A university towing tank needs a model of a ship that gathers floating rubbish. The ship is split along its centre plane. It travels closed, then opens from the stern into a V with its mouth forward. Students will measure drag, side force, heave and pitch at different openings, in calm water and in waves. They change the opening by hand, between runs, with ordinary keys.

The boat has no drive. The carriage tows it, so it must come with its mount and sensors. It must rise, fall and pitch freely, but not roll or wander off its heading. It lives in fresh water and spray.

The carriage offers a vertical face parallel to the tow line and 202 mm to starboard of it. This has four tapped M8 holes, 263 mm apart along the tank and 290 mm apart in height, the lower pair about 660 mm above still water. The face ends 40 mm below them.

The maker is a small joinery and model workshop with plain metalworking machines. It has no moulds, and one technician does the assembly.

| Need | Target or limit |
|---|---|
| Yearly volume | 2 |
| Opening, fixed by the ship | closed to 60°, repeatable within 0.5° |
| Length closed; width open | 1,400 mm each at most |
| Mass with mount | 20 kg at most |
| Tow drag, both halves together | 100 N |
| Trim at that drag | within 2° of level |
| Free heave | at least 65 mm each way |
| Resistance to heave | 3 N at most |
| Free pitch in waves, deck edge dry | at least 5° each way |
| Pitch for calibration, out of water | at least 13° each way |
| Heading adjustment | at least 4° each way |
| Parked | lowest point 10 mm clear of the water |
| Sensor supply | 12 V at most |

**Design reasoning**

The hard part is to hold two half-hulls at a known angle and tow them with 100 N, while the mount adds almost nothing to heave and pitch. I take the drag as 50 N on each half, about a third of the way up the hull.

**Holding the V**

The halves turn on one vertical pivot at the stern. Something must then hold the angle. A clamp on the stern itself would be compact, but at 80 mm from the pivot, 0.1 mm of slack moves a bow 1,089 mm away by 1.4 mm. A crossbeam 415 mm from the pivot cuts that to 0.26 mm. It also gives me somewhere to tow from, so the beam wins.

The beam and the hulls make a triangle. A swivel on each inner rim slides along the beam and locks at an index hole. Like holes on both sides set the V and keep the tow point on its bisector. At 60° the drag acts 447 mm off the centreline and the swivel stands at 216 mm, 355 mm ahead of the apex. The lock therefore holds 50 × (447 − 216) / 355 = 33 N across the beam, which is little for an M3 screw.

I make the beam from two 15 mm slotted 6063 bars, 36 mm between centres. With a single bar the swivel would have to hang on one side. Between two bars it is guided by both, and its lock screw is reached from the front. The bars are 790 mm long because at 60° the outer clamps reach 395 mm from the centreline. There are holes for closed and for 10° to 60° in steps of 5°. The stainless slider and its lock shoe pinch the core of the front bar and stay 0.3 mm off the 1.2 mm slot lips, which the screw would otherwise bend.

An aluminium angle at each outer rim keeps the hull upright. Changing the V means slackening the four screws of these angles, backing the two lock screws out of the bar, moving the sliders and tightening up again.

**Hulls without moulds**

Each hull is about 1,223 mm long, 144 mm broad and 130 mm deep. Moulded glass fibre would need a left and a right mould for two boats a year. I rout glued-up cedar from two sides instead, and paint it. Amidships the floor is 12 mm thick, the inner wall 16 mm, and the outer rim about 18 mm. That is enough to carry 15 mm rails.

The inner stern of each hull is bevelled at 30° so that the sterns can swing together. Cedar holds screws and inserts less well than hardwood, so maple blocks are glued into the stern decks to carry the pivot. A 5 mm aluminium plate is screwed to the starboard block. A 6 mm shoulder screw passes through an acetal bush in that plate into a brass insert in the port block. At 60° the blocks still stand 2.2 mm apart, which leaves room for paint and swelling.

Every hole in the hulls is blind, so nothing pierces the skin. The swivel inserts are 30 mm long, because a hull levers on its swivel whenever the boat rests on a pitch stop. The other M3 inserts are 8 mm.

**Pitch, and the drag below it**

The pitch axis lies 186 mm above the keels and the drag at 43 mm, so full tow pulls the bows down with 100 × 0.143 = 14.3 N m. A pivot on the line of drag would avoid this, but the closed hulls leave a slit of only 2 mm there. I keep the pivot above the beam and offset the moment with ballast.

Ten steel discs of 0.35 kg stand on M8 rods in the holds, six forward and four aft. At 60°, each pair moved from the forward to the after rods cancels 6.9 N × 0.40 m / 0.143 m = 19 N of tow. Moving it on to a rod in the apex plate cancels 13 N more. Three pairs and that rod cover about 100 N. The displacement stays the same, but the offset suits one drag only, so the ballast is set for each run.

The pivot is an 8 mm ground stainless shaft in a milled aluminium base, turning in two sealed 608 bearings in a milled clevis. Two crowned M6 bolts limit the pitch. They are set to 4° for calm water and 5.5° for waves, and are backed out to 15° for calibration. Above the clevis sits a bought two-axis 200 N force sensor between 6 mm laser-cut plates. Curved slots in the upper plate give 5° of heading each way before four screws clamp it.

**Heave within 3 N**

One round mast would not hold the heading, so I use two, 276 mm apart. At the bottom of the stroke the pitch axis is 562 mm below the lower guide level, and the two levels are 397 mm apart. The tow then puts 100 × (562 + 397) / 397 = 242 N on the lower level and 142 N on the upper. Plain bushes at a friction of 0.15 would resist with 384 × 0.15 = 58 N, so they are out.

The masts run between twelve acetal-tyred ball-bearing rollers. In each pair one roller is fixed, and the fixed ones fore and aft take the tow. The other sits on a sprung rocker and follows the tube's size: a 35 N spring on a 23 mm arm, against 18.5 mm at the roller, gives a pinch of 44 N. Only the starboard mast has side rollers. The port mast floats sideways, so the pair cannot bind.

The masts are 45 × 2 mm aluminium tube. Hard anodising for the tyres isn't in the model yet. Each mast takes 50 N × 0.562 m = 28 N m, or about 10 MPa. A routed pine yoke joins their feet. Full tow puts 9.2 N m on its bolts, but parking the boat with its ballast offset puts about 14.3 N m there, or 250 N on each of two. Large washers keep that under 2 MPa on the wood.

A tie across the masts lands on buffers 75 mm down and 140 mm up. The extra upward stroke is for parking: a thumb screw enters the port mast at 135 mm. The guide plates, web and hangers are laser-cut aluminium. Where the hangers lie against the carriage face, their screws are sunk. The yoke also carries a 25 mm side bar and a plywood outrigger for a light cord.

**Leads, assembly and service**

Four sensor cables hang in slack loops from sockets on the guide to clips on the beam, so they pull little on the floating boat. The fifth serves the draw-wire heave sensor on the upper guide plate. No sensor needs more than 12 V.

The hulls are fitted out first and joined at the apex. The beam is built on the bench and laid on the rails, and the clevis and sensor follow. The masts and guide are built up apart from the boat. The yoke is glued to the masts last, while the guide and tie hold them parallel, and the whole is then clamped to the sensor. Roller springs go in through their bars, so they can be changed with the masts in place.

**Check against the brief**

- Opening: met, closed to 60°. Play at the lock screw, swivel pin and apex pivot of about 0.25 mm in all, over 415 mm, is 0.03° for each hull.
- Length and width: met, under 1,270 mm closed, with discs on the apex rod, and under 1,240 mm open.
- Mass: 16.6 kg by estimate, to be weighed.
- Tow drag: 100 N is met in the masts, at 10 MPa against a yield of about 170 MPa. The yoke's 5.3 mm walls round them, and 242 / 2 + 44 = 165 N on a roller, are still to be worked out against the limits of pine and tyre. The force sensor must also bear 100 N × 0.086 m = 8.6 N m under tow, and about 14.3 N m when the boat is parked with its ballast offset, which is to be confirmed when it is bought.
- Trim at 100 N: about 1° by estimate with the ballast offset, to be tested. Without it the boat reaches its calm-water stop at roughly 60 N.
- Heave: met, 75 mm down and 140 mm up. The rollers resist with under 2 N by estimate. The heave sensor's wire adds its own pull, so the total is to be tested. A sensor that pulls under 3 − 2 = 1 N must be chosen first.
- Pitch in waves: 5.5° is met. The deck edge then has only about 4 mm of freeboard by estimate, so dryness is to be tested. Waves leave less, and the bows need coamings, which aren't drawn yet.
- Calibration: 15° is met, but only with the boat clear of the tank, since from the parked height a bow would reach the water at about 7°. Heading: met, 5°.
- Parked: about 17 mm clear on the wave stops by estimate, to be tested.
- Supply: met, 12 V.
- Volume: two a year needs no moulds.
- Carriage: met, hanger holes 263 × 290 mm apart, on a face 196 + 6 = 202 mm to starboard.
- Water and spray: the sensors are IP65 or better, but the five blackened steel rods would rust and must become stainless.
- Roll: held but for 2 × 0.6 / 313, or 0.2°, of give in the sprung side rollers.

Some weak spots stay open. The holds are open, and water piling up in the wide V may reach the rims from about 1.1 m/s, so they need covers. When closed, the swivels stand only 19 mm apart, so the beam has about half a degree of play and must be squared by hand before clamping, until a squaring gauge is made. Nobody may lift the boat by a bow: 100 N there, on a 0.7 m arm against 23 mm at the stop, loads the pitch bearings with 3 kN, above their static rating of 2 × 1.37 kN. Larger bearings, or stops further out, must come before release.

design.py (build123d, millimetres) builds the pieces and their assembly, and ends with product, the parts list, where each made piece names the folder of its shop programs. Its other words: bodies: what moves as one, the first standing still; joins: how the copies of a body hold; joints: a tree, each at 0 in the pose drawn; after: joints that move first; holds_by: the pair that keeps a setting, or hand, or load; stops: copies that meet at the end of a range; loops: pins that close a linkage; couples: gears, screws, belts and cables; springs: their two ends; cables: drawn only; order: each copy with the way it comes from, and how far; show: about six seconds of the product at work; stands: false if it is held, hung or bolted down; mounted: what a wall, door or bench holds; comes_out: pulls right out; part_of: the larger machine; yearly: how many are made in a year; spec: the ratings, loads, sizes and flows of such a product; drives: what moves each axis. Part 1 of 3:

FILE: design.py
"""Split-hull V boat: a towing-tank model with its pitch pivot, yoke, masts and heave guide."""

import functools
import math

from build123d import *


# X runs along the bisector toward the mouth, Y to port, Z up from the keels; the origin is under the apex.
PORT, STARBOARD = SIDES = (1, -1)
POSE = 22.5  # each hull off the bisector, as set
OPEN = 30  # fully open, a V of 60 degrees
SETTINGS = (0, *range(10, 2 * OPEN + 1, 5))  # the angles of the V that have index holes
PITCH, YAW, HEAVE = 15, 5, 75  # each way
LIFT, PARK_LIFT = 140, 135  # the stroke runs on upward, so that the parked model hangs clear of the water on either pitch stop
CALM_TRIM, WAVE_TRIM = 4, 5.5  # each way, where the pitch stops are set for calm water and for waves; both keep the deck edge dry
TOW = 100  # newtons of drag on both hulls together

# Hull: x forward from the knuckle at the apex, y outboard from its flat inner face
DEPTH, BREADTH, BAND = 130, 144, 12
BOW, STERN, TRANSOM_RAKE = 1085, -112, 22.5
PIVOT_AFT, PIVOT_OFF = 3.5, 1  # the apex pivot lies behind the knuckles, in the slit between the closed hulls
FAIR_AFT, FAIR_IN = -170, -6  # the lines run on past the transom and the inner face
HULL_NET = {  # height: control points from stern to stem
    0: ((FAIR_AFT, 38), (0, 62), (200, 90), (430, 98), (620, 88), (760, 56), (850, 24), (952, 9), (957, FAIR_IN)),
    4: ((FAIR_AFT, 74), (0, 96), (200, 122), (440, 133), (650, 116), (790, 78), (880, 43), (1019, 13), (1024, FAIR_IN)),
    42: ((FAIR_AFT, 112), (0, 128), (210, 143), (460, 146), (630, 135), (770, 102), (880, 50), (977, 11), (982, FAIR_IN)),
    88: ((FAIR_AFT, 130), (20, 137), (270, 142), (530, 143), (700, 142), (850, 119), (940, 71), (1046, 22), (1058, FAIR_IN)),
    DEPTH - BAND: ((FAIR_AFT, BREADTH), (100, BREADTH), (420, BREADTH), (700, BREADTH), (870, BREADTH), (980, 135), (1060, 96), (1084, 32), (BOW, FAIR_IN)),
}
RUN_X, RUN_R, RUN_SINK = 270, 1200, 3  # the keel rises aft on this arc, which brings the buoyancy under the tow mount
INNER_RIM, FLOOR, HOLD_CORNER = 16, 12, 15
KNEE = (INNER_RIM * math.tan(math.radians(OPEN / 2)), INNER_RIM)
HOLD_NET = {  # height: control points of the hold's outer wall, from its after end to the inner wall; then the knee of the inner wall
    FLOOR: ((150, 87), (220, 95), (320, 98), (450, 98), (590, 91), (682, 81), (715, 69), (770, 56), (773, 30), (182, 30)),
    FLOOR + 4: ((110, 104), (190, 116), (320, 123), (480, 124), (630, 109), (743, 82), (804, 59), (905, 42), (910, INNER_RIM), (142, INNER_RIM)),
    52: ((-140, 100), (90, 124), (320, 126), (510, 126), (650, 124), (765, 93), (815, 62), (903, 43), (908, INNER_RIM), KNEE),
    96: ((-98, 125), (100, 126), (360, 126), (570, 126), (730, 126), (895, 118), (950, 75), (1030, 43), (1035, INNER_RIM), KNEE),
    DEPTH + 1: ((-105, 126), (120, 126), (420, 126), (680, 126), (840, 126), (945, 112), (1020, 78), (1050, 42), (1056, INNER_RIM), KNEE),
}
HARD_WIDTH, HARD_NOSE, REBATE = 24, 14, {PORT: 18, STARBOARD: 20}
EYE_R, EYE_BLEND = 11, 6.5
LAND, LAND_START, LAND_RAMP = 1.5, 100, 10  # hinge block and hard point butt on these lands just past the open stops, with room for paint and damp
STRIP_AT, STRIP_WIDTH, STRIP_THICK = 889, 8, 0.4
BOW_HOLE = (1068, 9)

# Apex
APEX_AFT, APEX_FRONT, APEX_WIDTH, APEX_THICK = -165, 10, 86, 5
APEX_BUSH_D, APEX_FLANGE_D, APEX_FLANGE, SHOULDER_D, SHOULDER = 9, 16, 3, 6, 10
APEX_Z, HARD_THICK = DEPTH + APEX_FLANGE, REBATE[STARBOARD] + APEX_FLANGE
APEX_SCREWS_AT, APEX_HOLE, APEX_HOLE_D = (35, 145), (-66, 0), 5  # the screws stand along the starboard bevel
TRIM_HOLE = (-137, 8)  # tapped M8: a forward ballast rod stands here with the discs that offset the moment of a fast tow
SOCKET_HOLE, SOCKET_LENGTH = 8, 12  # pivot insert
INSERT_D, INSERT_LENGTH, INSERT_HOLE = 5, 8, 11
SWIVEL_INSERT = 30  # on a pitch stop each hull levers on its swivel, so this insert goes deep into the inner wall
SWIVEL_HOLE_D, SWIVEL_HOLE, SWIVEL_LEAD_IN = 5.2, 33, 0.6  # the hole leaves a bond line of 0.1

# Slotted profile 15 x 15, with the slot for M3 slot nuts
BAR, SLOT, LIP, CHANNEL, CHANNEL_DEPTH, SLOT_DEPTH, CORE_HOLE = 15, 3.4, 1.2, 5.8, 3.6, 4.7, 2.5
BEAM_X, BEAM_LENGTH, BAR_X = 380, 790, 18
RAIL_TOP = DEPTH + BAR
BEAM_TOP = RAIL_TOP + BAR
RAIL_START, INNER_RAIL, OUTER_RAIL = 382, 147, 172
RAIL_LINES = (INNER_RIM - BAR / 2, BREADTH - BAR / 2)
RAIL_SCREWS, RAIL_SEAT, RAIL_SEAT_D = ((389, 520), (389, 546)), 5, 6  # inner rail, outer rail
NUT_LENGTH, NUT_WIDTH, NUT_THICK = 10, 5.5, 2.2
BEAM_MID, BEAM_FRONT = RAIL_TOP + BAR / 2, BEAM_X + BAR_X + BAR / 2
SLIDER_LENGTH, SLIDER_PLAY, SLIDER_ABOVE, SLIDER_BELOW = 12.5, 0.15, 3, 6.6  # above and below the middle of the bars
LIP_GAP = 0.3  # slider and lock shoe bear on the front bar's core, and stay this far off its lips
SLIDER_WIDTH, TONGUE, TONGUE_THICK, TONGUE_NOTCH = 2 * BAR_X - BAR - 2 * LIP_GAP, 3, 3.1, 4
CORE_TONGUE, SHOE_BAR, SHOE_LENGTH = SLOT_DEPTH + LIP_GAP, 10, 13
SWIVEL_D, SWIVEL_BORE, SWIVEL_FLANGE_D, SWIVEL_FLANGE = 5.95, 6, 10, 0.8
SWIVEL_TOP = BEAM_MID + SLIDER_ABOVE + SLIDER_PLAY + SWIVEL_FLANGE
INDEX_HOLE, LOCK_LENGTH, OPEN_PIN_D, OPEN_PIN_SEAT, OPEN_PIN = 3.1, 25, 3, 2.98, 20
OVERRUN = 0.5  # a slider runs so far past the last index hole before it meets its open stop
CLAMP_REACH, CLAMP_HEIGHT, CLAMP_WALL, CLAMP_WIDTH, CLAMP_SCREW_X = 22, 14, 4, 16, 14.5
TIE_LENGTH, TIE_WIDTH, TIE_THICK = 52, 11, 2
TIE_HOLE = BAR_X / math.cos(math.radians(POSE))
CLIPS, CLIP_WIDTH, CLIP_THICK, CLIP_EYE = ((336, 4), (250, 3), (170, 3)), 8, 2, (12, 3.5)  # place on the front bar and cable diameter
BOW_LEAD, BOW_CLIPS = 2.5, (372, 130)  # the accelerometer's lead, and its clips on the front bar, with their eyes over the gap
HOLD_CLIP, WALL_CLIPS, WALL_CLIP_Z, FLOOR_CLIPS, FLOOR_CLIP_Y = 10, (925, 800, 490), 118, (700, 545), 36  # in the port hold, where it passes under the discs

# Ballast; the port hull's mirrors the starboard's
ROD_SPOTS, ROD_LENGTH, ROD_FEET = ((190, 66), (649, 59)), 270, (14, 20)  # after rod, forward rod
PAD_LENGTH, PAD_WIDTH, PAD_THICK, PAD_END, PAD_CORNER = 110, 40, 18, 22, 8
ROD_SOCKET_D, ROD_SOCKET_SEAT, ROD_FLANGE_D, ROD_FLANGE_SEAT, ROD_FLANGE = 12, 12.5, 20, 21, 3
DISC_D, DISC_THICK, DISC_BORE = 80, 9, 8.5
STACKS = ((58, 2), (64, 3))  # height of the lowest disc and number of discs, aft and forward
CAP_D, CAP_BRIM, CAP_HUB, CAP_HEIGHT = 54, 3, 32, 18
COLLAR_D, COLLAR_HEIGHT = 22, 14

# Pitch pivot
BASE_LENGTH, BASE_WIDTH, BASE_THICK, BASE_CORNER = 104, 64, 6, 6
PILLOW_LENGTH, PILLOW_WIDTH, PILLOW_TOP, PILLOW_RIDGE = 68, 48, 42, 16
BASE_SCREW_Y, BASE_SPARE = 28, (44, 20)
AXIS_HEIGHT = 26
PITCH_Z = BEAM_TOP + AXIS_HEIGHT
SET_SCREW_Y, SET_SCREW_RELIEF = 12, 18
PIN_D, PIN_SEAT, PIN_FREE = 6, 5.98, 6.4  # ISO 2338 m6 pins: pressed, and free
CLOSED_PIN, CLOSED_PIN_IN = 26, 12
CLEVIS_LENGTH, CLEVIS_WIDTH, CHEEK, CHEEK_R, BRIDGE, CLEVIS_TOP = 60, 70, 8, 19, 14, 52
CLEVIS_SCREWS, PITCH_STOP_X = (25, 28), 23
STOP_BOLT, STOP_CROWN = 30, 12  # length, and radius of the crown
BEARING_BORE, BEARING_D, BEARING_WIDTH, BEARING_SEAT = 8, 22, 7, 21.98  # 608-2RS in an N7 seat
CHEEK_IN = CLEVIS_WIDTH / 2 - CHEEK
LID_THICK, LID_RECESS_D, LID_RECESS, LID_BORE, LID_PCD, LID_ANGLES = 3, 19, 2, 9, 30, (90, 210, 330)
LID_SPIGOT_D, LID_SPIGOT = BEARING_D - 0.1, CHEEK - BEARING_WIDTH
POT_THICK, POT_ROTOR_D = 8, 14
SHAFT_D, SHAFT_SEAT, SHAFT_FLAT, SHAFT_FLAT_LENGTH = 8.005, 8.03, 3.5, 32  # ground k5 for the 608 bearings
SHAFT_NEAR, SHAFT_FAR = -(CLEVIS_WIDTH / 2 + LID_THICK + POT_THICK), CLEVIS_WIDTH / 2 + LID_THICK
SPACER_D, SPACER_BORE, SPACER_LENGTH = 12, 8.1, CHEEK_IN - PILLOW_WIDTH / 2 - 0.2

# Force sensor and its plates
PLATE_THICK, PLATE_CORNER, TOP_PLATE, YAW_PLATE = 6, 3, (100, 110), (116, 104)
SENSOR_D, SENSOR_HEIGHT, SENSOR_PCD, PILOT_D, PILOT = 62, 28, 52, 12, 3
SENSOR_ANGLES = (17, 163, 197, 343)
PILOT_HOLE, YAW_SLOT = PILOT_D + 0.2, 4.8
TOP_PLATE_Z = PITCH_Z + CLEVIS_TOP
SENSOR_Z = TOP_PLATE_Z + PLATE_THICK
YAW_PLATE_Z = SENSOR_Z + SENSOR_HEIGHT

# Yoke, masts and side bar
YOKE_Z = YAW_PLATE_Z + PLATE_THICK
YOKE_WIDTH, YOKE_HEIGHT, YOKE_END, YOKE_BLOCK, YOKE_CORNER = 38, 50, 176, (56, 62), 10
YOKE_TOP = YOKE_Z + YOKE_HEIGHT
YOKE_SCREWS, YOKE_WASHER = (10, 36), (5.3, 15, 1.2)  # four through bolts, on ISO 7093 washers
YOKE_CROSS_HOLES, YOKE_CROSS_D = (-45, 5), 5
MAST_Y, MAST_D, MAST_SEAT, MAST_PIN_SEAT, MAST_PIN_LENGTH = 138, 45, 45.4, 6.1, 55
MAST_LENGTH, MAST_WALL = 925, 2
SIDE_BAR, SIDE_WALL, SIDE_Y, SIDE_FRONT, SIDE_HOLES = 25, 2, 54, 50, (-144, -60, -14)
SIDE_AFT = -180  # the bar ends short of where the port after rod swings with the hulls closed
SIDE_SPACER_D, SIDE_SPACER, SIDE_ROD, SIDE_POCKET_D, SIDE_POCKET = 20, 12, 260, 24, 12
SLEEVE_D, SLEEVE_HOLE, SLEEVE = 14, 14.5, SIDE_BAR - SIDE_WALL - 0.1
OUTRIGGER_Y, OUTRIGGER_SCREW_X, OUTRIGGER_TIP, OUTRIGGER_WIDTH, OUTRIGGER_THICK, OUTRIGGER_EYE = 167, 16, (50, 59), 12, 9, 5
CORD_D, CORD_STOP = 2.5, (7, 11)  # the cord hangs by a sleeve that is crimped on it: diameter and length

# Heave guide on the carriage
GUIDE_LEVELS, GUIDE_THICK, GUIDE_AFT, GUIDE_WAIST, GUIDE_FRONT, GUIDE_PORT = (690, 1045), 8, -70, 22, 62, 176
WING_END, WING_DEPTH, WAIST_ENDS, MAST_HOLE = 236, 16, (-50, 80), 50
GUIDE_WINDOWS, WINDOW_CORNER = (((-54, -95), (-26, -95), (-26, 106), (-35, 122), (-35, 152), (-54, 152)), ((62, -180), (196, -180), (62, -99))), 8
WEB_WIDTH, WEB_HEIGHT, WEB_THICK, WEB_BAR, WEB_SCREWS = 320, GUIDE_LEVELS[1] - GUIDE_LEVELS[0] + 14, 3, 15, (-150, -52, 52, 150)
BUFFER_Y, BUFFER_STUD, LOWER_BUFFER, UPPER_BUFFER = 52, 8, (40, 80), (25, 40)  # diameter and height
MAST_TIE_RING, MAST_TIE_BAR, MAST_TIE_THICK = 60, 16, 12
MAST_TIE_Z = GUIDE_LEVELS[0] + GUIDE_THICK + LOWER_BUFFER[1] + HEAVE
ROLLER_D, ROLLER_WIDTH, ROLLER_HUB, ROLLER_PRESS = 32, 12, 13, 0.02
ROLLER_X = (MAST_D + ROLLER_D) / 2 - ROLLER_PRESS  # each tyre sinks so far under the pinch of its spring
ROLLER_BAR, ROLLER_BAR_HEIGHT, ROLLER_BAR_THICK, ROLLER_BAR_OFF, ROLLER_SCREW_X = 116, 26, 8, 25.5, 46
AXLE_OFF, AXLE_HOLE, AXLE_SPACER_D, AXLE_SPACER = 17, 8.2, 16, ROLLER_BAR_OFF - ROLLER_HUB / 2
ROCKER_X, ROCKER_LENGTH, ROCKER_THICK, ROCKER_HEIGHT, ROCKER_GAP = 28, 35, 12, 24.5, 1  # its pivot along the roller bar, its sizes, and its gap to the bar
ROCKER_PIVOT_D, ROCKER_PIVOT, ROCKER_THREAD, ROCKER_BORE = 8, 25, 7, 8.1
ROCKER_IN, ROCKER_UP, ROCKER_SPACER = ROCKER_GAP + ROCKER_THICK / 2, (ROCKER_PIVOT - ROCKER_HEIGHT) / 2, AXLE_SPACER - ROCKER_GAP - ROCKER_THICK
SPRING_X, SPRING_SEAT_D, SPRING_SEAT, SPRING_SCREW = 51, 6.8, 8, 8
SPRING_WIRE, SPRING_D, SPRING_COILS, SPRING_FREE, SPRING_FITTED = 1, 6.5, 6, 16, 12  # 35 N, which is 44 N on the roller
PARK_HOLE, PARK_LENGTH, PARK_STROKE = 7, 16, 7
HANGER_X, HANGER_Y, HANGER_WIDTH, HANGER_THICK, HANGER_FOOT, HANGER_LENGTH = (214, -49), -196, 64, 6, 631, 435
HANGER_PITCH, HANGER_BOLT_X, FOOT_BOLT_Z, CARRIAGE_BOLT_Z, HANGER_WINDOW = (-14, 0, 14), 17, 12, (95, 385), (36, 250)
ARM_LEG, ARM_WALL, ARM_START, ARM_END, ARM_SCREWS = 30, 3, 104, 600, (115, 155)
ARM_SOCKETS, ARM_SOCKET_X, ARM_SCREW_Z, ARM_HOLE = (430, 465, 500, 580, 215), 17, 20, 12.2
ARM_Z = GUIDE_LEVELS[0] + GUIDE_THICK / 2 - ARM_SCREW_Z

# Bought sensors
BOX, BOX_Y, BOX_EAR, BOX_SCREW_Y, BOX_LEAD = (66, 40, 48), -200, 4, 25, (6, 12)
METER_AT, METER, METER_FOOT, METER_SCREW_X = 967, (21, 30, 38), (42, 16, 12), 15.5
REEL, REEL_FOOT, REEL_SCREW_Y, REEL_NOSE, WIRE_HOLE, WIRE_EYE = (36, 46, 46), (36, 68, 3), 29, 6, 10, 8  # draw-wire heave sensor
PLUG_LENGTH, JACK_FLANGE = 40, 12

# Standard parts: head diameter, head height and key; across flats and height; bore, outside and thickness
CAP_HEADS = {3: (5.5, 3, 2.5), 4: (7, 4, 3), 8: (13, 8, 6)}
HEX_HEADS = {6: 4, 8: 5.3}
FLAT_HEADS = {3: (6.72, 2), 4: (8.96, 2.5)}
NUTS = {6: (10, 5.2), 8: (13, 6.8), 12: (18, 6)}
WASHERS = {4: (4.3, 9, 0.8), 6: (6.4, 12, 1.6), 8: (8.4, 16, 1.6)}
CLEAR = {3: 3.4, 4: 4.5, 5: 5.5, 8: 8.5}
SUNK_D, WOOD_SUNK_D, WOOD_PILOT = {3: 6.9, 4: 9.2}, {3: 6.2, 4: 8.2}, {3: 2, 4: 2.7}  # countersinks for ISO 10642 and for wood screws
TAP_DEPTH, TAP_HOLE = 9, 12  # blind M4
NUT8, WASHER8 = NUTS[8][1], WASHERS[8][2]

LOW = (Align.CENTER, Align.CENTER, Align.MIN)
HIGH = (Align.CENTER, Align.CENTER, Align.MAX)


def sin(angle):
    return math.sin(math.radians(angle))


def cos(angle):
    return math.cos(math.radians(angle))


def tan(angle):
    return math.tan(math.radians(angle))


def polar(radius, angles):
    return [(radius * cos(a), radius * sin(a)) for a in angles]


def corners(x, y):
    return [(i * x, j * y) for j in SIDES for i in SIDES]


def hull_place(side):
    return Rot(0, 0, side * POSE) * Pos(PIVOT_AFT, side * PIVOT_OFF)


def on_hull(side, x, y, z):
    return hull_place(side) * Pos(x, side * y, z)


def crossing(line, x=BEAM_X):
    """How far along a rail, as the V is set, a line across the boat passes over it."""
    return (x + (line + PIVOT_OFF) * sin(POSE)) / cos(POSE) - PIVOT_AFT


def swivel_y(angle):
    """Where a hull's swivel stands on the beam, with the hull at this angle to the bisector."""
    return (SWIVEL_AT + PIVOT_AFT) * sin(angle) + (RAIL_LINES[0] + PIVOT_OFF) * cos(angle)


def on_bevel(along, inset):
    return inset * sin(OPEN) - along * cos(OPEN), inset * cos(OPEN) + along * sin(OPEN)


def bevel_corner(inset):
    """Where the stern bevel, moved in by inset, meets the transom."""
    y = (inset / cos(OPEN) - (STERN - BREADTH * tan(TRANSOM_RAKE)) * tan(OPEN)) / (1 + tan(TRANSOM_RAKE) * tan(OPEN))
    return STERN - (BREADTH - y) * tan(TRANSOM_RAKE), y


SWIVEL_AT = crossing(RAIL_LINES[0])
SWIVEL_SPOT = (SWIVEL_AT, RAIL_LINES[0])
RAIL_INSERTS = [(x, y) for y, screws in zip(RAIL_LINES, RAIL_SCREWS) for x in screws]
METER_INSERTS = [(METER_AT + i * METER_SCREW_X, INNER_RIM / 2) for i in SIDES]
HARD_OUTLINE = [(HARD_NOSE, HARD_WIDTH), (HARD_WIDTH * tan(OPEN / 2), HARD_WIDTH), bevel_corner(HARD_WIDTH), bevel_corner(0),
                on_bevel(math.hypot(*bevel_corner(0)) - LAND, -LAND), on_bevel(LAND_START, -LAND), on_bevel(LAND_START - LAND_RAMP, 0)]
HARD_SCREWS = [on_bevel(along, HARD_WIDTH / 2) for along in APEX_SCREWS_AT]


def deck_holes(side):
    """For the short inserts, of which only the port hull has the accelerometer's, and the plain hole in the bow."""
    return [*RAIL_INSERTS, *(METER_INSERTS if side == PORT else []), BOW_HOLE]


def waterlines(net, count=21):
    """Heights and control points of the waterlines that a net's rows blend into, as a Bezier curve blends its points."""
    last = len(net) - 1
    for t in (k / (count - 1) for k in range(count)):
        shares = [math.comb(last, i) * t**i * (1 - t) ** (last - i) for i in range(last + 1)]
        blend = lambda values: sum(share * value for share, value in zip(shares, values))
        yield blend(net), [tuple(map(blend, zip(*column))) for column in zip(*net.values())]


def fair_curve(points):
    """A clamped cubic curve on its control points."""
    spans = len(points) - 3
    return BSpline(points, [0] * 3 + list(range(spans + 1)) + [spans] * 3, 3)


# ---------------------------------------------------------------- hulls


@functools.cache
def hull_skin():
    """The solid port hull: lofted through its waterlines, with an upright band under the deck edge."""
    with BuildPart() as skin:
        for z, points in waterlines(HULL_NET):
            with BuildSketch(Plane.XY.offset(z)):
                with BuildLine():
                    fair_curve(points)
                    Polyline(points[-1], (FAIR_AFT, FAIR_IN), points[0])
                make_face()
        loft()
        extrude(skin.faces().sort_by(Axis.Z)[-1], amount=BAND, dir=(0, 0, 1))
        # The flat inner face, the bevel that lets the sterns swing in, and the transom
        with BuildSketch(Plane.XY.offset(-1)):
            wide = 2 * BREADTH
            Polygon((0, 0), (BOW + 20, 0), (BOW + 20, wide), (STERN + BREADTH * tan(TRANSOM_RAKE), wide), bevel_corner(0), align=None)
        extrude(amount=DEPTH + 2, mode=Mode.INTERSECT)
        # The run of the keel
        with BuildSketch(Plane.XZ):
            with Locations((RUN_X, 0)):
                Rectangle(RUN_X - FAIR_AFT, 2 * DEPTH, align=(Align.MAX, Align.CENTER))
            with Locations((RUN_X, RUN_R - RUN_SINK)):
                Circle(RUN_R, mode=Mode.SUBTRACT)
        extrude(amount=wide, both=True, mode=Mode.SUBTRACT)
    return skin.part


def inner_wall(wall, knee):
    """From the fore end of the hold's outer wall to the knee, and on along the bevel to its after end."""
    aft = wall[0][0]
    return [wall[-1], knee, (aft, knee[1] + (knee[0] - aft) * tan(OPEN)), wall[0]]


@functools.cache
def hull_hold():
    """The open hold: upright at the inner wall, sloping at both ends, rounded at the floor."""
    with BuildPart() as hold:
        for z, (*wall, knee) in waterlines(HOLD_NET):
            with BuildSketch(Plane.XY.offset(z)) as line:
                with BuildLine():
                    fair_curve(wall)
                    Polyline(*inner_wall(wall, knee))
                make_face()
                fillet(line.vertices(), HOLD_CORNER)
        loft()
    return hold.part


def hull(side):
    with BuildPart() as body:
        add(hull_skin())
        add(hull_hold(), mode=Mode.SUBTRACT)
        # Rebate for the hinge block or the hard point
        with BuildSketch(Plane.XY.offset(DEPTH)):
            reach = 2 * FAIR_AFT
            Polygon((HARD_NOSE, FAIR_IN), *HARD_OUTLINE[:2], (reach, HARD_WIDTH / cos(OPEN) - reach * tan(OPEN)), (reach, FAIR_IN), align=None)
        extrude(amount=-REBATE[side], mode=Mode.SUBTRACT)
        with Locations(*[(x, y, DEPTH) for x, y in deck_holes(side)]):
            Hole(INSERT_D / 2, INSERT_HOLE)
        with Locations((*SWIVEL_SPOT, DEPTH)):
            CounterSinkHole(SWIVEL_HOLE_D / 2, SWIVEL_HOLE_D / 2 + SWIVEL_LEAD_IN, SWIVEL_HOLE, counter_sink_angle=90)
        if side == STARBOARD:
            mirror(about=Plane.XZ, mode=Mode.REPLACE)
    return body.part


def make_port_hull():
    return hull(PORT)


def make_starboard_hull():
    return hull(STARBOARD)


GRAIN = Plane.XY.rotated((0, 0, OPEN))  # of hinge block and hard point: along the bevel


def make_hinge_block():
    """Glued into the port hull; its eye takes the apex pivot."""
    with BuildPart() as block:
        with BuildSketch(GRAIN) as plan:
            Polygon((HARD_NOSE, 0), *HARD_OUTLINE, (0, 0), align=None)
            with Locations((-PIVOT_AFT, -PIVOT_OFF)):
                Circle(EYE_R)
                fillet(plan.edges().filter_by(GeomType.CIRCLE).vertices().filter_by_position(Axis.Y, -PIVOT_OFF / 2, EYE_R), EYE_BLEND)
                Circle(SOCKET_HOLE / 2, mode=Mode.SUBTRACT)
        extrude(amount=REBATE[PORT])
    return block.part


def make_hard_point():
    """Glued into the starboard hull, this side down; it stands proud to carry the apex plate, and is cut back round the hinge block's eye."""
    with BuildPart() as block:
        with BuildSketch(GRAIN):
            relief = EYE_R + PIVOT_OFF
            Polygon((HARD_NOSE, relief), *HARD_OUTLINE, (-relief / tan(OPEN), relief), align=None)
            with Locations(*HARD_SCREWS):
                Circle(WOOD_PILOT[4] / 2, mode=Mode.SUBTRACT)
        extrude(amount=HARD_THICK)
    return block.part


def make_ballast_pad():
    with BuildPart() as pad:
        with BuildSketch():
            with Locations((PAD_LENGTH / 2 - PAD_END, 0)):
                RectangleRounded(PAD_LENGTH, PAD_WIDTH, PAD_CORNER)
            Circle(ROD_SOCKET_SEAT / 2, mode=Mode.SUBTRACT)
        extrude(amount=PAD_THICK)
        Cylinder(ROD_FLANGE_SEAT / 2, ROD_FLANGE, align=LOW, mode=Mode.SUBTRACT)
    return pad.part


# ---------------------------------------------------------------- turned pieces


def stepped(bore, *steps):
    """The half section (radius, z) of a bored piece whose steps are (diameter, length, edge break), from z = 0 up."""
    points, z = [(bore / 2, 0)], 0
    for k, (d, length, edge) in enumerate(steps):
        below, above = (steps[k - 1][0] if k else 0), (steps[k + 1][0] if k + 1 < len(steps) else 0)
        points += [(d / 2 - edge, z), (d / 2, z + edge)] if edge and d > below else [(d / 2, z)]
        z += length
        points += [(d / 2, z - edge), (d / 2 - edge, z)] if edge and d > above else [(d / 2, z)]
    return [*points, (bore / 2, z)]


SECTIONS = {
    "apex_bush": stepped(SHOULDER_D + 0.1, (APEX_FLANGE_D, APEX_FLANGE, 0.3), (APEX_BUSH_D + 0.04, APEX_THICK, 0.3)),
    "swivel_pin": stepped(3.2, (SWIVEL_FLANGE_D, SWIVEL_FLANGE, 0.2), (SWIVEL_D, SWIVEL_TOP - SWIVEL_FLANGE - RAIL_TOP + RAIL_SEAT, 0.3)),
    "rod_socket": stepped(8, (ROD_FLANGE_D, ROD_FLANGE, 0.3), (ROD_SOCKET_D, PAD_THICK - ROD_FLANGE, 0.4)),
    "ballast_disc": stepped(DISC_BORE, (DISC_D, DISC_THICK, 1)),
    "ballast_cap": stepped(DISC_BORE, (CAP_D, CAP_BRIM, 0.5), (CAP_HUB, CAP_HEIGHT - CAP_BRIM, 2)),
    "ballast_collar": stepped(DISC_BORE, (COLLAR_D, COLLAR_HEIGHT, 1)),
    "pitch_collar": stepped(SPACER_BORE, (SPACER_D, SPACER_LENGTH, 0.3)),
    "bearing_cap": stepped(LID_BORE, (2 * CHEEK_R, LID_THICK, 0.5), (LID_SPIGOT_D, LID_SPIGOT, 0.3)),
    "side_spacer": stepped(CLEAR[8], (SIDE_SPACER_D, SIDE_SPACER, 0.5), (SLEEVE_D, SLEEVE, 0.5)),
    "axle_spacer": stepped(AXLE_HOLE, (AXLE_SPACER_D, AXLE_SPACER, 0.5)),
    "rocker_spacer": stepped(AXLE_HOLE, (AXLE_SPACER_D, ROCKER_SPACER, 0.5)),
}


def turned(section):
    with BuildPart() as piece:
        with BuildSketch(Plane.XZ):
            Polygon(*section, align=None)
        revolve(axis=Axis.Z)
    return piece.part


def make_apex_bush():
    """Its flange is the thrust washer between plate and hull."""
    return turned(SECTIONS["apex_bush"])


def make_swivel_pin():
    """Stands in a counterbore of the inner rail; out of the water the hull hangs on its flange."""
    return turned(SECTIONS["swivel_pin"])


def make_rod_socket():
    """Tapped M8; its flange is captive under the pad."""
    return turned(SECTIONS["rod_socket"])


def make_ballast_disc():
    return turned(SECTIONS["ballast_disc"])


def make_ballast_cap():
    return turned(SECTIONS["ballast_cap"])


def make_ballast_collar():
    return turned(SECTIONS["ballast_collar"])


def make_pitch_collar():
    """Bears on the inner ring only."""
    return turned(SECTIONS["pitch_collar"])


def make_side_spacer():
    """Its sleeve reaches through the side bar, so that the nut clamps solid metal."""
    return turned(SECTIONS["side_spacer"])


def make_axle_spacer():
    return turned(SECTIONS["axle_spacer"])


def make_rocker_spacer():
    return turned(SECTIONS["rocker_spacer"])


def make_roller_spring():
    return turned(stepped(SPRING_D - 2 * SPRING_WIRE, (SPRING_D, SPRING_FITTED, 0)))


def make_bearing_cap():
    """Its spigot bears on the outer ring only."""
    with BuildPart() as cap:
        add(turned(SECTIONS["bearing_cap"]))
        with Locations((0, 0, LID_THICK + LID_SPIGOT)):
            Hole(LID_RECESS_D / 2, LID_RECESS)
        with Locations(*polar(LID_PCD / 2, LID_ANGLES)):
            Hole(CLEAR[3] / 2)
    return cap.part


SHAFT_LENGTH = SHAFT_FAR - SHAFT_NEAR
SHAFT_FLATS = ((0, POT_THICK + 1), (-SHAFT_NEAR - SHAFT_FLAT_LENGTH / 2, -SHAFT_NEAR + SHAFT_FLAT_LENGTH / 2))


def make_pitch_shaft():
    """One flat drives the potentiometer, the other takes the set screws."""
    with BuildPart() as shaft:
        add(turned(stepped(0, (SHAFT_D, SHAFT_LENGTH, 0.4))))
        for start, end in SHAFT_FLATS:
            with Locations((SHAFT_FLAT, 0, start)):
                Box(SHAFT_D, SHAFT_D, end - start, align=(Align.MIN, Align.CENTER, Align.MIN), mode=Mode.SUBTRACT)
    return shaft.part


# ---------------------------------------------------------------- apex and crossbeam


APEX_SCREWS = [tuple(on_hull(STARBOARD, x, y, 0).position)[:2] for x, y in HARD_SCREWS]


def make_apex_plate():
    """Screwed to the starboard hull; the port hull turns in its bush."""
    with BuildPart() as plate:
        with BuildSketch():
            with Locations(((APEX_AFT + APEX_FRONT) / 2, 0)):
                RectangleRounded(APEX_FRONT - APEX_AFT, APEX_WIDTH, PLATE_CORNER)
        extrude(amount=APEX_THICK)
        Hole(APEX_BUSH_D / 2)
        with Locations(APEX_HOLE):
            Hole(APEX_HOLE_D / 2)
        with Locations(TRIM_HOLE):
            Hole(8 / 2)
        with Locations(*[(x, y, APEX_THICK) for x, y in APEX_SCREWS]):
            CounterSinkHole(CLEAR[4] / 2, WOOD_SUNK_D[4] / 2, counter_sink_angle=90)
    return plate.part


def profile_outline():
    """The corners of the slotted section, a side at a time."""
    face = BAR / 2
    half = [(face - 0.6, face), (SLOT / 2, face), (SLOT / 2, face - LIP), (CHANNEL / 2, face - LIP), (CHANNEL / 2, face - CHANNEL_DEPTH),
            (CHANNEL / 2 - (SLOT_DEPTH - CHANNEL_DEPTH), face - SLOT_DEPTH)]
    side = half + [(-a, b) for a, b in reversed(half)]
    return [(a * cos(turn) - b * sin(turn), a * sin(turn) + b * cos(turn)) for turn in range(0, 360, 90) for a, b in side]


INNER_HOLES, OUTER_HOLES = ([x - RAIL_START for x in screws] for screws in ((*RAIL_SCREWS[0], SWIVEL_AT), RAIL_SCREWS[1]))
OPEN_STOP_Y = swivel_y(OPEN) + OVERRUN + (SLIDER_LENGTH + OPEN_PIN_D) / 2
BAR_HOLES, INDEX_HOLES, OPEN_STOP_HOLES = (sorted(BEAM_LENGTH / 2 + side * y for side in SIDES for y in places)
                                           for places in ([BASE_SCREW_Y], [swivel_y(v / 2) for v in SETTINGS], [OPEN_STOP_Y]))


def profile(length, screws):
    with BuildPart() as bar:
        with BuildSketch(Plane.YZ):
            Polygon(*profile_outline(), align=None)
            Circle(CORE_HOLE / 2, mode=Mode.SUBTRACT)
        extrude(amount=length)
        with Locations(*[(x, 0, BAR / 2) for x in screws]):
            CounterBoreHole(CLEAR[3] / 2, RAIL_SEAT_D / 2, RAIL_SEAT)
    return bar.part


def make_beam_bar():
    """The base is screwed on from below; the front bar's index holes take the lock screws, the after bar's reamed holes the open stops"""
    with BuildPart() as bar:
        add(profile(BEAM_LENGTH, BAR_HOLES))
        for places, d in ((INDEX_HOLES, INDEX_HOLE), (OPEN_STOP_HOLES, OPEN_PIN_SEAT)):
            with Locations(*[Pos(x, 0) * Rot(90, 0, 0) for x in places]):
                Hole(d / 2)
    return bar.part


def make_inner_rail():
    return profile(INNER_RAIL, INNER_HOLES)


def make_outer_rail():
    return profile(OUTER_RAIL, OUTER_HOLES)


def make_swivel_slider():
    """Its tongues ride in the facing slots of the bars; the lock screw, at z = 0, draws the front one against the front bar's core."""
    with BuildPart() as slider:
        with Locations((0, 0, -SLIDER_BELOW)):
            Box(SLIDER_WIDTH, SLIDER_LENGTH, SLIDER_BELOW + SLIDER_ABOVE, align=LOW)
        with Locations(((CORE_TONGUE - TONGUE) / 2, 0, -SLOT / 2)):
            Box(SLIDER_WIDTH + TONGUE + CORE_TONGUE, SLIDER_LENGTH, TONGUE_THICK, align=LOW)
        Hole(SWIVEL_BORE / 2)
        with Locations(Plane.YZ.offset(SLIDER_WIDTH / 2)):
            Box(TONGUE_NOTCH, BAR, CORE_TONGUE, align=LOW, mode=Mode.SUBTRACT)
            Hole(3 / 2, SLIDER_WIDTH / 2)
    return slider.part


def make_lock_shoe():
    """The lock screw's head bears on its back, at z = 0; its two feet reach through the slot to the bar's core"""
    with BuildPart() as shoe:
        Box(SHOE_LENGTH, SHOE_BAR, SHOE_BAR - CORE_TONGUE, align=LOW)
        with Locations((0, 0, SHOE_BAR)):
            Box(SHOE_LENGTH, TONGUE_THICK, CORE_TONGUE, align=HIGH)
            Box(TONGUE_NOTCH, SHOE_BAR, CORE_TONGUE, align=HIGH, mode=Mode.SUBTRACT)
        Hole(CLEAR[3] / 2)
    return shoe.part


def make_clamp_slider():
    """An angle on the front of the beam, where a key reaches both its screws at every opening; it clamps the beam to the outer rail."""
    with BuildPart() as angle:
        with BuildSketch(Plane.XZ):
            Rectangle(CLAMP_REACH, CLAMP_WALL, align=Align.MIN)
            Rectangle(CLAMP_WALL, CLAMP_HEIGHT, align=Align.MIN)
        extrude(amount=CLAMP_WIDTH / 2, both=True)
        with Locations((CLAMP_SCREW_X, 0, CLAMP_WALL)):
            CounterSinkHole(CLEAR[3] / 2, SUNK_D[3] / 2, counter_sink_angle=90)
        with Locations(Pos(CLAMP_WALL, 0, BAR / 2) * Rot(0, 90, 0)):
            Hole(CLEAR[3] / 2, CLAMP_WALL)
    return angle.part


def make_beam_tie():
    """Keeps the bars from spreading."""
    with BuildPart() as tie:
        with BuildSketch():
            SlotOverall(TIE_LENGTH, TIE_WIDTH)
            with Locations((TIE_HOLE, 0), (-TIE_HOLE, 0)):
                Circle(CLEAR[3] / 2, mode=Mode.SUBTRACT)
        extrude(amount=TIE_THICK)
    return tie.part


# ---------------------------------------------------------------- tow mount


def make_pivot_base():
    with BuildPart() as base:
        with BuildSketch():
            RectangleRounded(BASE_LENGTH, BASE_WIDTH, BASE_CORNER)
        extrude(amount=BASE_THICK)
        # Its roof falls at the pitch angle, so that each stop bolt lands square at the end of the range
        with BuildSketch(Plane.XZ):
            eaves = PILLOW_TOP - (PILLOW_LENGTH - PILLOW_RIDGE) / 2 * tan(PITCH)
            side_line = [(PILLOW_LENGTH / 2, 0), (PILLOW_LENGTH / 2, eaves), (PILLOW_RIDGE / 2, PILLOW_TOP)]
            Polygon(*side_line, *[(-x, z) for x, z in reversed(side_line)], align=None)
        extrude(amount=PILLOW_WIDTH / 2, both=True)
        with Locations(*corners(BAR_X, BASE_SCREW_Y)):
            Hole(3 / 2)
        with Locations(*corners(*BASE_SPARE)):
            Hole(CLEAR[4] / 2)
        with BuildSketch(Plane.XZ):
            with Locations((0, AXIS_HEIGHT)):
                Circle(SHAFT_SEAT / 2)
        extrude(amount=PILLOW_WIDTH, both=True, mode=Mode.SUBTRACT)
        with Locations(Plane.YZ.offset(PILLOW_LENGTH / 2)):
            with Locations(*[(side * SET_SCREW_Y, AXIS_HEIGHT) for side in SIDES]):
                CounterBoreHole(5 / 2, 3, SET_SCREW_RELIEF, PILLOW_LENGTH / 2)
        Cylinder(PIN_SEAT / 2, CLOSED_PIN_IN + 3, align=LOW, mode=Mode.SUBTRACT)
    return base.part


def make_clevis():
    """Built about the pitch axis."""
    with BuildPart() as clevis:
        shoulder = Vector(CLEVIS_LENGTH / 2, CLEVIS_TOP - BRIDGE)
        lean = math.degrees(math.atan2(shoulder.Y, shoulder.X) - math.acos(CHEEK_R / shoulder.length))
        x, z = CHEEK_R * cos(lean), CHEEK_R * sin(lean)
        with BuildSketch(Plane.XZ):
            with BuildLine():
                Polyline((x, z), shoulder, (shoulder.X, CLEVIS_TOP), (-shoulder.X, CLEVIS_TOP), (-shoulder.X, shoulder.Y), (-x, z))
                ThreePointArc((-x, z), (0, -CHEEK_R), (x, z))
            make_face()
            Circle(BEARING_SEAT / 2, mode=Mode.SUBTRACT)
            with Locations(*polar(LID_PCD / 2, LID_ANGLES)):
                Circle(3 / 2, mode=Mode.SUBTRACT)
        extrude(amount=CLEVIS_WIDTH / 2, both=True)
        with Locations((0, 0, shoulder.Y)):
            Box(CLEVIS_LENGTH, 2 * CHEEK_IN, 2 * CLEVIS_TOP, align=HIGH, mode=Mode.SUBTRACT)
        with Locations(*[(x, y, CLEVIS_TOP) for x, y in corners(*CLEVIS_SCREWS)]):
            Hole(4 / 2, TAP_HOLE)
        with Locations(*[(i * PITCH_STOP_X, 0, CLEVIS_TOP) for i in SIDES]):
            Hole(6 / 2, BRIDGE)
    return clevis.part


SENSOR_HOLES = polar(SENSOR_PCD / 2, SENSOR_ANGLES)
YOKE_HOLES = corners(*YOKE_SCREWS)


def make_top_plate():
    with BuildPart() as plate:
        with BuildSketch():
            RectangleRounded(*TOP_PLATE, PLATE_CORNER)
            Circle(PILOT_HOLE / 2, mode=Mode.SUBTRACT)
            with Locations(*corners(*CLEVIS_SCREWS)):
                Circle(CLEAR[4] / 2, mode=Mode.SUBTRACT)
        extrude(amount=PLATE_THICK)
        with Locations(*[Pos(spot) * Rot(180, 0, 0) for spot in SENSOR_HOLES]):
            CounterSinkHole(CLEAR[4] / 2, SUNK_D[4] / 2, counter_sink_angle=90)
    return plate.part


def make_yaw_plate():
    """Its curved slots let the model be lined up with the tank before it is clamped."""
    with BuildPart() as plate:
        with BuildSketch():
            RectangleRounded(*YAW_PLATE, PLATE_CORNER)
            Circle(PILOT_HOLE / 2, mode=Mode.SUBTRACT)
            sweep_angle = YAW - math.degrees((YAW_SLOT - 4) / SENSOR_PCD)
            for angle in SENSOR_ANGLES:
                with BuildLine(mode=Mode.PRIVATE) as way:
                    CenterArc((0, 0), SENSOR_PCD / 2, angle - sweep_angle, 2 * sweep_angle)
                SlotArc(way.edge(), YAW_SLOT, mode=Mode.SUBTRACT)
        extrude(amount=PLATE_THICK)
        with Locations(*YOKE_HOLES):
            Hole(5 / 2)
    return plate.part


# ---------------------------------------------------------------- yoke and masts

OUTRIGGER_SCREWS = [(i * OUTRIGGER_SCREW_X, 0) for i in SIDES]
OUTRIGGER_PILOT = 19


def make_yoke():
    with BuildPart() as yoke:
        with BuildSketch() as plan:
            neck, block, step = YOKE_WIDTH / 2, YOKE_BLOCK[0] / 2, YOKE_END - YOKE_BLOCK[1]
            side_line = [(block, -YOKE_END), (block, -step), (neck, block - neck - step), (neck, step + neck - block), (block, step), (block, YOKE_END)]
            Polygon(*side_line, *[(-x, -y) for x, y in side_line], align=None)
            fillet(plan.vertices(), YOKE_CORNER)
            with Locations(*[(0, side * MAST_Y) for side in SIDES]):
                Circle(MAST_SEAT / 2, mode=Mode.SUBTRACT)
        extrude(amount=YOKE_HEIGHT)
        with Locations(Pos(0, SIDE_Y) * Rot(180, 0, 0)):
            CounterBoreHole(CLEAR[8] / 2, SIDE_POCKET_D / 2, SIDE_POCKET)
        with Locations(*YOKE_HOLES):
            Hole(CLEAR[5] / 2)
        with Locations(*[(x, OUTRIGGER_Y, YOKE_HEIGHT) for x, _ in OUTRIGGER_SCREWS]):
            Hole(WOOD_PILOT[3] / 2, OUTRIGGER_PILOT)
        with BuildSketch(Plane.YZ):
            with Locations(*[(side * MAST_Y, YOKE_HEIGHT / 2) for side in SIDES]):
                Circle(MAST_PIN_SEAT / 2)
            with Locations(*[(y, YOKE_HEIGHT / 2) for y in YOKE_CROSS_HOLES]):
                Circle(YOKE_CROSS_D / 2)
        extrude(amount=YOKE_BLOCK[0], both=True, mode=Mode.SUBTRACT)
    return yoke.part


MAST_HOLES = (YOKE_HEIGHT / 2, MAST_TIE_Z + MAST_TIE_THICK / 2 - YOKE_Z)
PARK_AT = GUIDE_LEVELS[0] - AXLE_OFF - PARK_LIFT - YOKE_Z  # below the track of the side rollers


def make_mast():
    with BuildPart() as mast:
        with BuildSketch():
            Circle(MAST_D / 2)
            Circle(MAST_D / 2 - MAST_WALL, mode=Mode.SUBTRACT)
        extrude(amount=MAST_LENGTH)
        with Locations(*[Pos(0, 0, z) * Rot(0, 90, 0) for z in MAST_HOLES]):
            Hole(PIN_FREE / 2)
        with Locations(Pos(0, MAST_D / 2, PARK_AT) * Rot(-90, 0, 0)):
            Hole(PARK_HOLE / 2, MAST_D / 2)
    return mast.part


BUFFER_SPOTS = [(0, side * BUFFER_Y) for side in SIDES]


def make_mast_tie():
    """Holds the masts parallel, lands on the buffers, and draws the heave sensor's wire"""
    with BuildPart() as tie:
        with BuildSketch() as plan:
            Rectangle(MAST_TIE_BAR, 2 * MAST_Y)
            with Locations(*BUFFER_SPOTS):
                Circle(LOWER_BUFFER[0] / 2)
            with Locations(*[(0, side * MAST_Y) for side in SIDES]):
                Circle(MAST_TIE_RING / 2)
                fillet(plan.edges().filter_by(GeomType.LINE).vertices(), WINDOW_CORNER)
                Circle(MAST_SEAT / 2, mode=Mode.SUBTRACT)
        extrude(amount=MAST_TIE_THICK)
        Hole(4 / 2)
        with Locations(*[Pos(0, side * MAST_Y, MAST_TIE_THICK / 2) * Rot(0, 90, 0) for side in SIDES]):
            Hole(PIN_SEAT / 2)
    return tie.part


SIDE_HOLE_D = 6

def make_side_bar():
    with BuildPart() as bar:
        with BuildSketch(Plane.YZ.offset(SIDE_AFT)):
            Rectangle(SIDE_BAR, SIDE_BAR)
            Rectangle(SIDE_BAR - 2 * SIDE_WALL, SIDE_BAR - 2 * SIDE_WALL, mode=Mode.SUBTRACT)
        extrude(amount=SIDE_FRONT - SIDE_AFT)
        Hole(CLEAR[8] / 2)
        Cylinder(SLEEVE_HOLE / 2, SIDE_BAR / 2, align=HIGH, mode=Mode.SUBTRACT)
        with Locations(*[Pos(x, 0) * Rot(90, 0, 0) for x in SIDE_HOLES]):
            Hole(SIDE_HOLE_D / 2)
    return bar.part


def make_outrigger():
    """Holds a light cord clear of the masts."""
    with BuildPart() as arm:
        with BuildSketch():
            with BuildLine(mode=Mode.PRIVATE) as way:
                FilletPolyline(OUTRIGGER_SCREWS[1], (OUTRIGGER_SCREW_X + 4, 0), OUTRIGGER_TIP, radius=OUTRIGGER_WIDTH)
            SlotArc(way.wire(), OUTRIGGER_WIDTH)
            with Locations(OUTRIGGER_TIP):
                Circle(OUTRIGGER_EYE / 2, mode=Mode.SUBTRACT)
        extrude(amount=OUTRIGGER_THICK)
        with Locations(*[(x, y, OUTRIGGER_THICK) for x, y in OUTRIGGER_SCREWS]):
            CounterSinkHole(CLEAR[3] / 2, WOOD_SUNK_D[3] / 2, counter_sink_angle=90)
    return arm.part


# ---------------------------------------------------------------- heave guide

HANGER_SCREWS = [middle + x for middle in HANGER_X for x in HANGER_PITCH]
HANGER_HOLES = [(x, z + GUIDE_THICK / 2 - HANGER_FOOT) for z in GUIDE_LEVELS for x in HANGER_PITCH]
FOOT_BOLTS, CARRIAGE_BOLTS = [(i * HANGER_BOLT_X, FOOT_BOLT_Z) for i in SIDES], [(0, z) for z in CARRIAGE_BOLT_Z]
REEL_SCREWS = [(0, side * REEL_SCREW_Y) for side in SIDES]
WEB_HOLES = [(y, i * (GUIDE_LEVELS[1] - GUIDE_LEVELS[0]) / 2) for i in SIDES for y in WEB_SCREWS]
FIXED_AXLE, SPRUNG_AXLE, SPRING_SPOT = ((x, AXLE_OFF) for x in (-ROLLER_X, ROLLER_X, SPRING_X))  # on a roller bar
ROCKER_AXLE, ROCKER_SEAT = ((x - ROCKER_X, y - ROCKER_UP) for x, y in (SPRUNG_AXLE, SPRING_SPOT))


def round_masts(along, off):
    """Holes of a guide plate, both ways along each roller bar: to port of both masts, and ahead of the starboard one."""
    return [*((i * along, side * MAST_Y + off) for side in SIDES for i in SIDES), *((off, i * along - MAST_Y) for i in SIDES)]


PLATE_ROLLER_SCREWS = round_masts(ROLLER_SCREW_X, ROLLER_BAR_OFF + ROLLER_BAR_THICK / 2)
PLATE_PIVOTS = round_masts(ROCKER_X, ROLLER_BAR_OFF - ROCKER_IN)


def make_guide_plate():
    """Its starboard edge lies on both hangers, outboard of all that moves; the masts pass through it without touching."""
    with BuildPart() as plate:
        with BuildSketch() as plan:
            Polygon((GUIDE_AFT, HANGER_Y), (WING_END, HANGER_Y), (WING_END, HANGER_Y + WING_DEPTH), *[(GUIDE_WAIST, y) for y in WAIST_ENDS],
                    (GUIDE_FRONT, ARM_START), (GUIDE_FRONT, GUIDE_PORT), (GUIDE_AFT, GUIDE_PORT), align=None)
            fillet(plan.vertices(), PLATE_CORNER)
            for outline in GUIDE_WINDOWS:
                with BuildSketch(mode=Mode.SUBTRACT) as window:
                    Polygon(*outline, align=None)
                    fillet(window.vertices(), WINDOW_CORNER)
            with Locations(*[(0, side * MAST_Y) for side in SIDES]):
                Circle(MAST_HOLE / 2, mode=Mode.SUBTRACT)
            Circle(WIRE_HOLE / 2, mode=Mode.SUBTRACT)
        extrude(amount=GUIDE_THICK)
        for spots, d in ((PLATE_ROLLER_SCREWS, CLEAR[4]), (BUFFER_SPOTS + PLATE_PIVOTS, 6), (REEL_SCREWS, 3)):
            with Locations(*spots):
                Hole(d / 2)
        with Locations(*[Pos(x, HANGER_Y, GUIDE_THICK / 2) * Rot(90, 0, 0) for x in HANGER_SCREWS],
                       *[Pos(GUIDE_FRONT, y, GUIDE_THICK / 2) * Rot(0, 90, 0) for y in ARM_SCREWS],
                       *[Pos(GUIDE_AFT, y, GUIDE_THICK / 2) * Rot(0, -90, 0) for y in WEB_SCREWS]):
            Hole(4 / 2, TAP_HOLE)
    return plate.part


def make_guide_web():
    """A truss across the after edges of both plates, which carries their port ends."""
    with BuildPart() as web:
        with BuildSketch():
            RectangleRounded(WEB_WIDTH, WEB_HEIGHT, PLATE_CORNER)
            with BuildSketch(mode=Mode.SUBTRACT) as windows:
                y, z = WEB_WIDTH / 2 - WEB_BAR, WEB_HEIGHT / 2 - WEB_BAR
                Rectangle(2 * y, 2 * z)
                for side in SIDES:
                    with Locations((side * y / 2, 0)):
                        Rectangle(WEB_WIDTH + WEB_HEIGHT, WEB_BAR, rotation=side * math.degrees(math.atan2(2 * z, y)), mode=Mode.SUBTRACT)
                fillet(windows.vertices(), WINDOW_CORNER)
            with Locations(*WEB_HOLES):
                Circle(CLEAR[4] / 2, mode=Mode.SUBTRACT)
        extrude(amount=WEB_THICK)
    return web.part


def make_roller_bar():
    """Carries the fixed roller of a pair, and the screw that sets the other's spring; it is the rocker's stop too. The middle hole is for the park screw."""
    with BuildPart() as bar:
        with BuildSketch():
            Rectangle(ROLLER_BAR, ROLLER_BAR_HEIGHT, align=(Align.CENTER, Align.MIN))
        extrude(amount=ROLLER_BAR_THICK)
        fillet(bar.edges().filter_by(Axis.Z).group_by(Axis.Y)[-1], BASE_CORNER)
        for at, d in ((FIXED_AXLE, AXLE_HOLE), ((0, AXLE_OFF), 6), (SPRING_SPOT, 8)):
            with Locations(at):
                Hole(d / 2)
        with Locations(*[Pos(i * ROLLER_SCREW_X, 0, ROLLER_BAR_THICK / 2) * Rot(90, 0, 0) for i in SIDES]):
            Hole(4 / 2, TAP_HOLE)
    return bar.part


def make_rocker():
    """Swings about Y and carries the sprung roller, which follows the tube's size; its tail lands on the roller bar after 0.6 at the roller."""
    with BuildPart() as rocker:
        with BuildSketch(Plane.XZ):
            with Locations(((ROCKER_LENGTH - ROCKER_THICK) / 2, 0)):
                Rectangle(ROCKER_LENGTH, ROCKER_THICK)
            Circle(ROCKER_BORE / 2, mode=Mode.SUBTRACT)
        extrude(amount=-ROCKER_HEIGHT)
        with Locations(ROCKER_AXLE):
            Hole(8 / 2)
        with Locations((*ROCKER_SEAT, ROCKER_THICK / 2)):
            Hole(SPRING_SEAT_D / 2, SPRING_SEAT)
    return rocker.part


def make_hanger():
    """Lies flat here, its foot at y = 0. Two M8 bolts, one above the other, hold its top face to the carriage; two more stand in the tapped holes of its foot."""
    with BuildPart() as hanger:
        with BuildSketch():
            with Locations((0, HANGER_LENGTH / 2)):
                RectangleRounded(HANGER_WIDTH, HANGER_LENGTH, BASE_CORNER)
            with Locations((0, sum(CARRIAGE_BOLT_Z) / 2)):
                RectangleRounded(*HANGER_WINDOW, WINDOW_CORNER, mode=Mode.SUBTRACT)
            for spots, d in ((FOOT_BOLTS, 8), (CARRIAGE_BOLTS, CLEAR[8])):
                with Locations(*spots):
                    Circle(d / 2, mode=Mode.SUBTRACT)
        extrude(amount=HANGER_THICK)
        with Locations(*[(x, y, HANGER_THICK) for x, y in HANGER_HOLES]):
            CounterSinkHole(CLEAR[4] / 2, SUNK_D[4] / 2, counter_sink_angle=90)
    return hanger.part


def make_cable_arm():
    with BuildPart() as arm:
        with BuildSketch(Plane.XZ.offset(-ARM_END)):
            Polygon((0, 0), (ARM_LEG, 0), (ARM_LEG, ARM_WALL), (ARM_WALL, ARM_WALL), (ARM_WALL, ARM_LEG), (0, ARM_LEG), align=None)
        extrude(amount=ARM_END - ARM_START)
        with Locations(*[(ARM_SOCKET_X, y, ARM_WALL) for y in ARM_SOCKETS]):
            Hole(ARM_HOLE / 2, ARM_WALL)
        with Locations(*[Pos(ARM_WALL, y, ARM_SCREW_Z) * Rot(0, 90, 0) for y in ARM_SCREWS]):
            Hole(CLEAR[4] / 2, ARM_WALL)
    return arm.part


# ---------------------------------------------------------------- bought parts


def with_socket(section, key, depth):
    """A turned screw with a hexagon socket in its top."""
    with BuildPart() as screw:
        add(turned(section))
        with BuildSketch(Plane.XY.offset(max(z for _, z in section))):
            RegularPolygon(key / 2, 6, major_radius=False)
        extrude(amount=-depth, mode=Mode.SUBTRACT)
    return screw.part


def tip(d, length):
    return [(0, -length), (0.38 * d, -length), (d / 2, 0.12 * d - length)]


def make_cap_screw(d, length):
    head, height, key = CAP_HEADS[d]
    return with_socket([*tip(d, length), (d / 2, 0), (head / 2, 0), (head / 2, 0.9 * height), (0.45 * head, height), (0, height)], key, 0.55 * height)


def make_flat_screw(d, length):
    head, key = FLAT_HEADS[d]
    return with_socket([*tip(d, length), (d / 2, (d - head) / 2), (head / 2, 0), (0, 0)], key, 0.44 * d)


def make_button_screw(length):
    return with_socket([*tip(5, length), (2.5, 0), (4.75, 0), (4.75, 0.4), (4.3, 1.1), (3.3, 2), (1.9, 2.75), (0, 2.75)], 3, 2)


def make_park_screw():
    return turned([*tip(6, PARK_LENGTH), (3, 0), (11.5, 0), (12, 0.5), (12, 4.5), (11.5, 5), (0, 5)])


def make_set_screw(d, length):
    return with_socket([*tip(d, length), (d / 2, 0), (0, 0)], d / 2, 3)


def make_shoulder_screw():
    return with_socket([*tip(5, SHOULDER + 9.5), (2.5, -SHOULDER), (SHOULDER_D / 2, -SHOULDER), (SHOULDER_D / 2, 0), (5, 0), (5, 4), (4.5, 4.5), (0, 4.5)], 3, 2.5)


def make_rocker_screw():
    r = ROCKER_PIVOT_D / 2
    return with_socket([*tip(6, ROCKER_PIVOT + ROCKER_THREAD), (3, -ROCKER_PIVOT), (r, -ROCKER_PIVOT), (r, 0), (6.5, 0), (6.5, 5), (6, 5.5), (0, 5.5)], 4, 3)


def make_wood_screw(d, length):
    with BuildPart() as screw:
        add(turned([(0, -length), (d / 2, 1.2 * d - length), (d / 2, -d / 2), (d, 0), (0, 0)]))
        for angle in (0, 90):
            Box(d, d / 5, d / 3, rotation=(0, 0, angle), align=HIGH, mode=Mode.SUBTRACT)
    return screw.part


def make_rod(length):
    return turned([*tip(8, length), (4, -1), (3, 0), (0, 0)])


def make_pin(d, length):
    return turned(stepped(0, (d, length, d / 10)))


def hexagon(flats, height, bore):
    with BuildPart() as nut:
        with BuildSketch():
            RegularPolygon(flats / 2, 6, major_radius=False)
        extrude(amount=height)
        add(turned(stepped(bore, (1.16 * flats, height, 0.08 * flats))), mode=Mode.INTERSECT)
    return nut.part


def make_nut(d):
    return hexagon(*NUTS[d], d)


def make_bolt(d, length):
    with BuildPart() as bolt:
        add(hexagon(NUTS[d][0], HEX_HEADS[d], 0))
        add(turned([*tip(d, length), (d / 2, 0), (0, 0)]))
    return bolt.part


def make_stop_bolt():
    """Its crown lands on the roof of the base at any setting."""
    with BuildPart() as bolt:
        add(hexagon(NUTS[6][0], 2 * HEX_HEADS[6], 0))
        with Locations((0, 0, HEX_HEADS[6] - STOP_CROWN)):
            Sphere(STOP_CROWN, mode=Mode.INTERSECT)
        add(turned([*tip(6, STOP_BOLT), (3, 0), (0, 0)]))
    return bolt.part


def make_eye_bolt():
    with BuildPart() as bolt:
        add(turned([*tip(4, MAST_TIE_THICK), (2, 0), (5, 0), (5, 2), (3, 4), (0, 4)]))
        with Locations((0, 0, WIRE_EYE)):
            Torus(4.5, 1.5, rotation=(90, 0, 0))
    return bolt.part


def make_buffer(d, height):
    return turned([*tip(6, BUFFER_STUD), (3, 0), (d / 2, 0), (d / 2, height - 2), (d / 2 - 2, height), (0, height)])


def make_ring(bore, outside, thick):
    return turned(stepped(bore, (outside, thick, 0)))


def make_slot_nut():
    with BuildPart() as nut:
        Box(NUT_LENGTH, NUT_WIDTH, NUT_THICK, align=HIGH)
        Hole(3 / 2)
    return nut.part


def make_clip(cable):
    with BuildPart() as clip:
        with BuildSketch(Plane.XZ):
            Polygon((-CLIP_WIDTH / 2, 0), (CLIP_EYE[0], 0), (CLIP_EYE[0], CLIP_THICK), (-CLIP_WIDTH / 2, CLIP_THICK), align=None)
            with Locations(CLIP_EYE):
                Circle(CLIP_EYE[1] - 0.2)
                Circle(cable / 2, mode=Mode.SUBTRACT)
        extrude(amount=CLIP_WIDTH / 2, both=True)
        Hole(CLEAR[3] / 2)
    return clip.part


def make_hold_clip():
    """The lead runs along X."""
    with BuildPart() as clip:
        with BuildSketch(Plane.YZ):
            Rectangle(HOLD_CLIP, CLIP_THICK, align=(Align.CENTER, Align.MIN))
            with Locations((0, CLIP_EYE[1])):
                Circle(BOW_LEAD)
                Circle(BOW_LEAD / 2, mode=Mode.SUBTRACT)
        extrude(amount=HOLD_CLIP / 2, both=True)
    return clip.part


def make_trip_strip(side):
    """Runs round the whole girth: down the inner face, and then under the keel and up the outer side"""
    with BuildPart() as strip:
        with Locations((0, STRIP_THICK, -STRIP_THICK)):
            add(hull_skin())
        with Locations((STRIP_AT, 0, -STRIP_THICK)):
            Box(STRIP_WIDTH, 2 * BREADTH, DEPTH + STRIP_THICK, align=LOW, mode=Mode.INTERSECT)
            Box(STRIP_WIDTH, 2 * STRIP_THICK, DEPTH + STRIP_THICK, align=LOW)
        add(hull_skin(), mode=Mode.SUBTRACT)
        if side == STARBOARD:
            mirror(about=Plane.XZ, mode=Mode.REPLACE)
    return strip.part
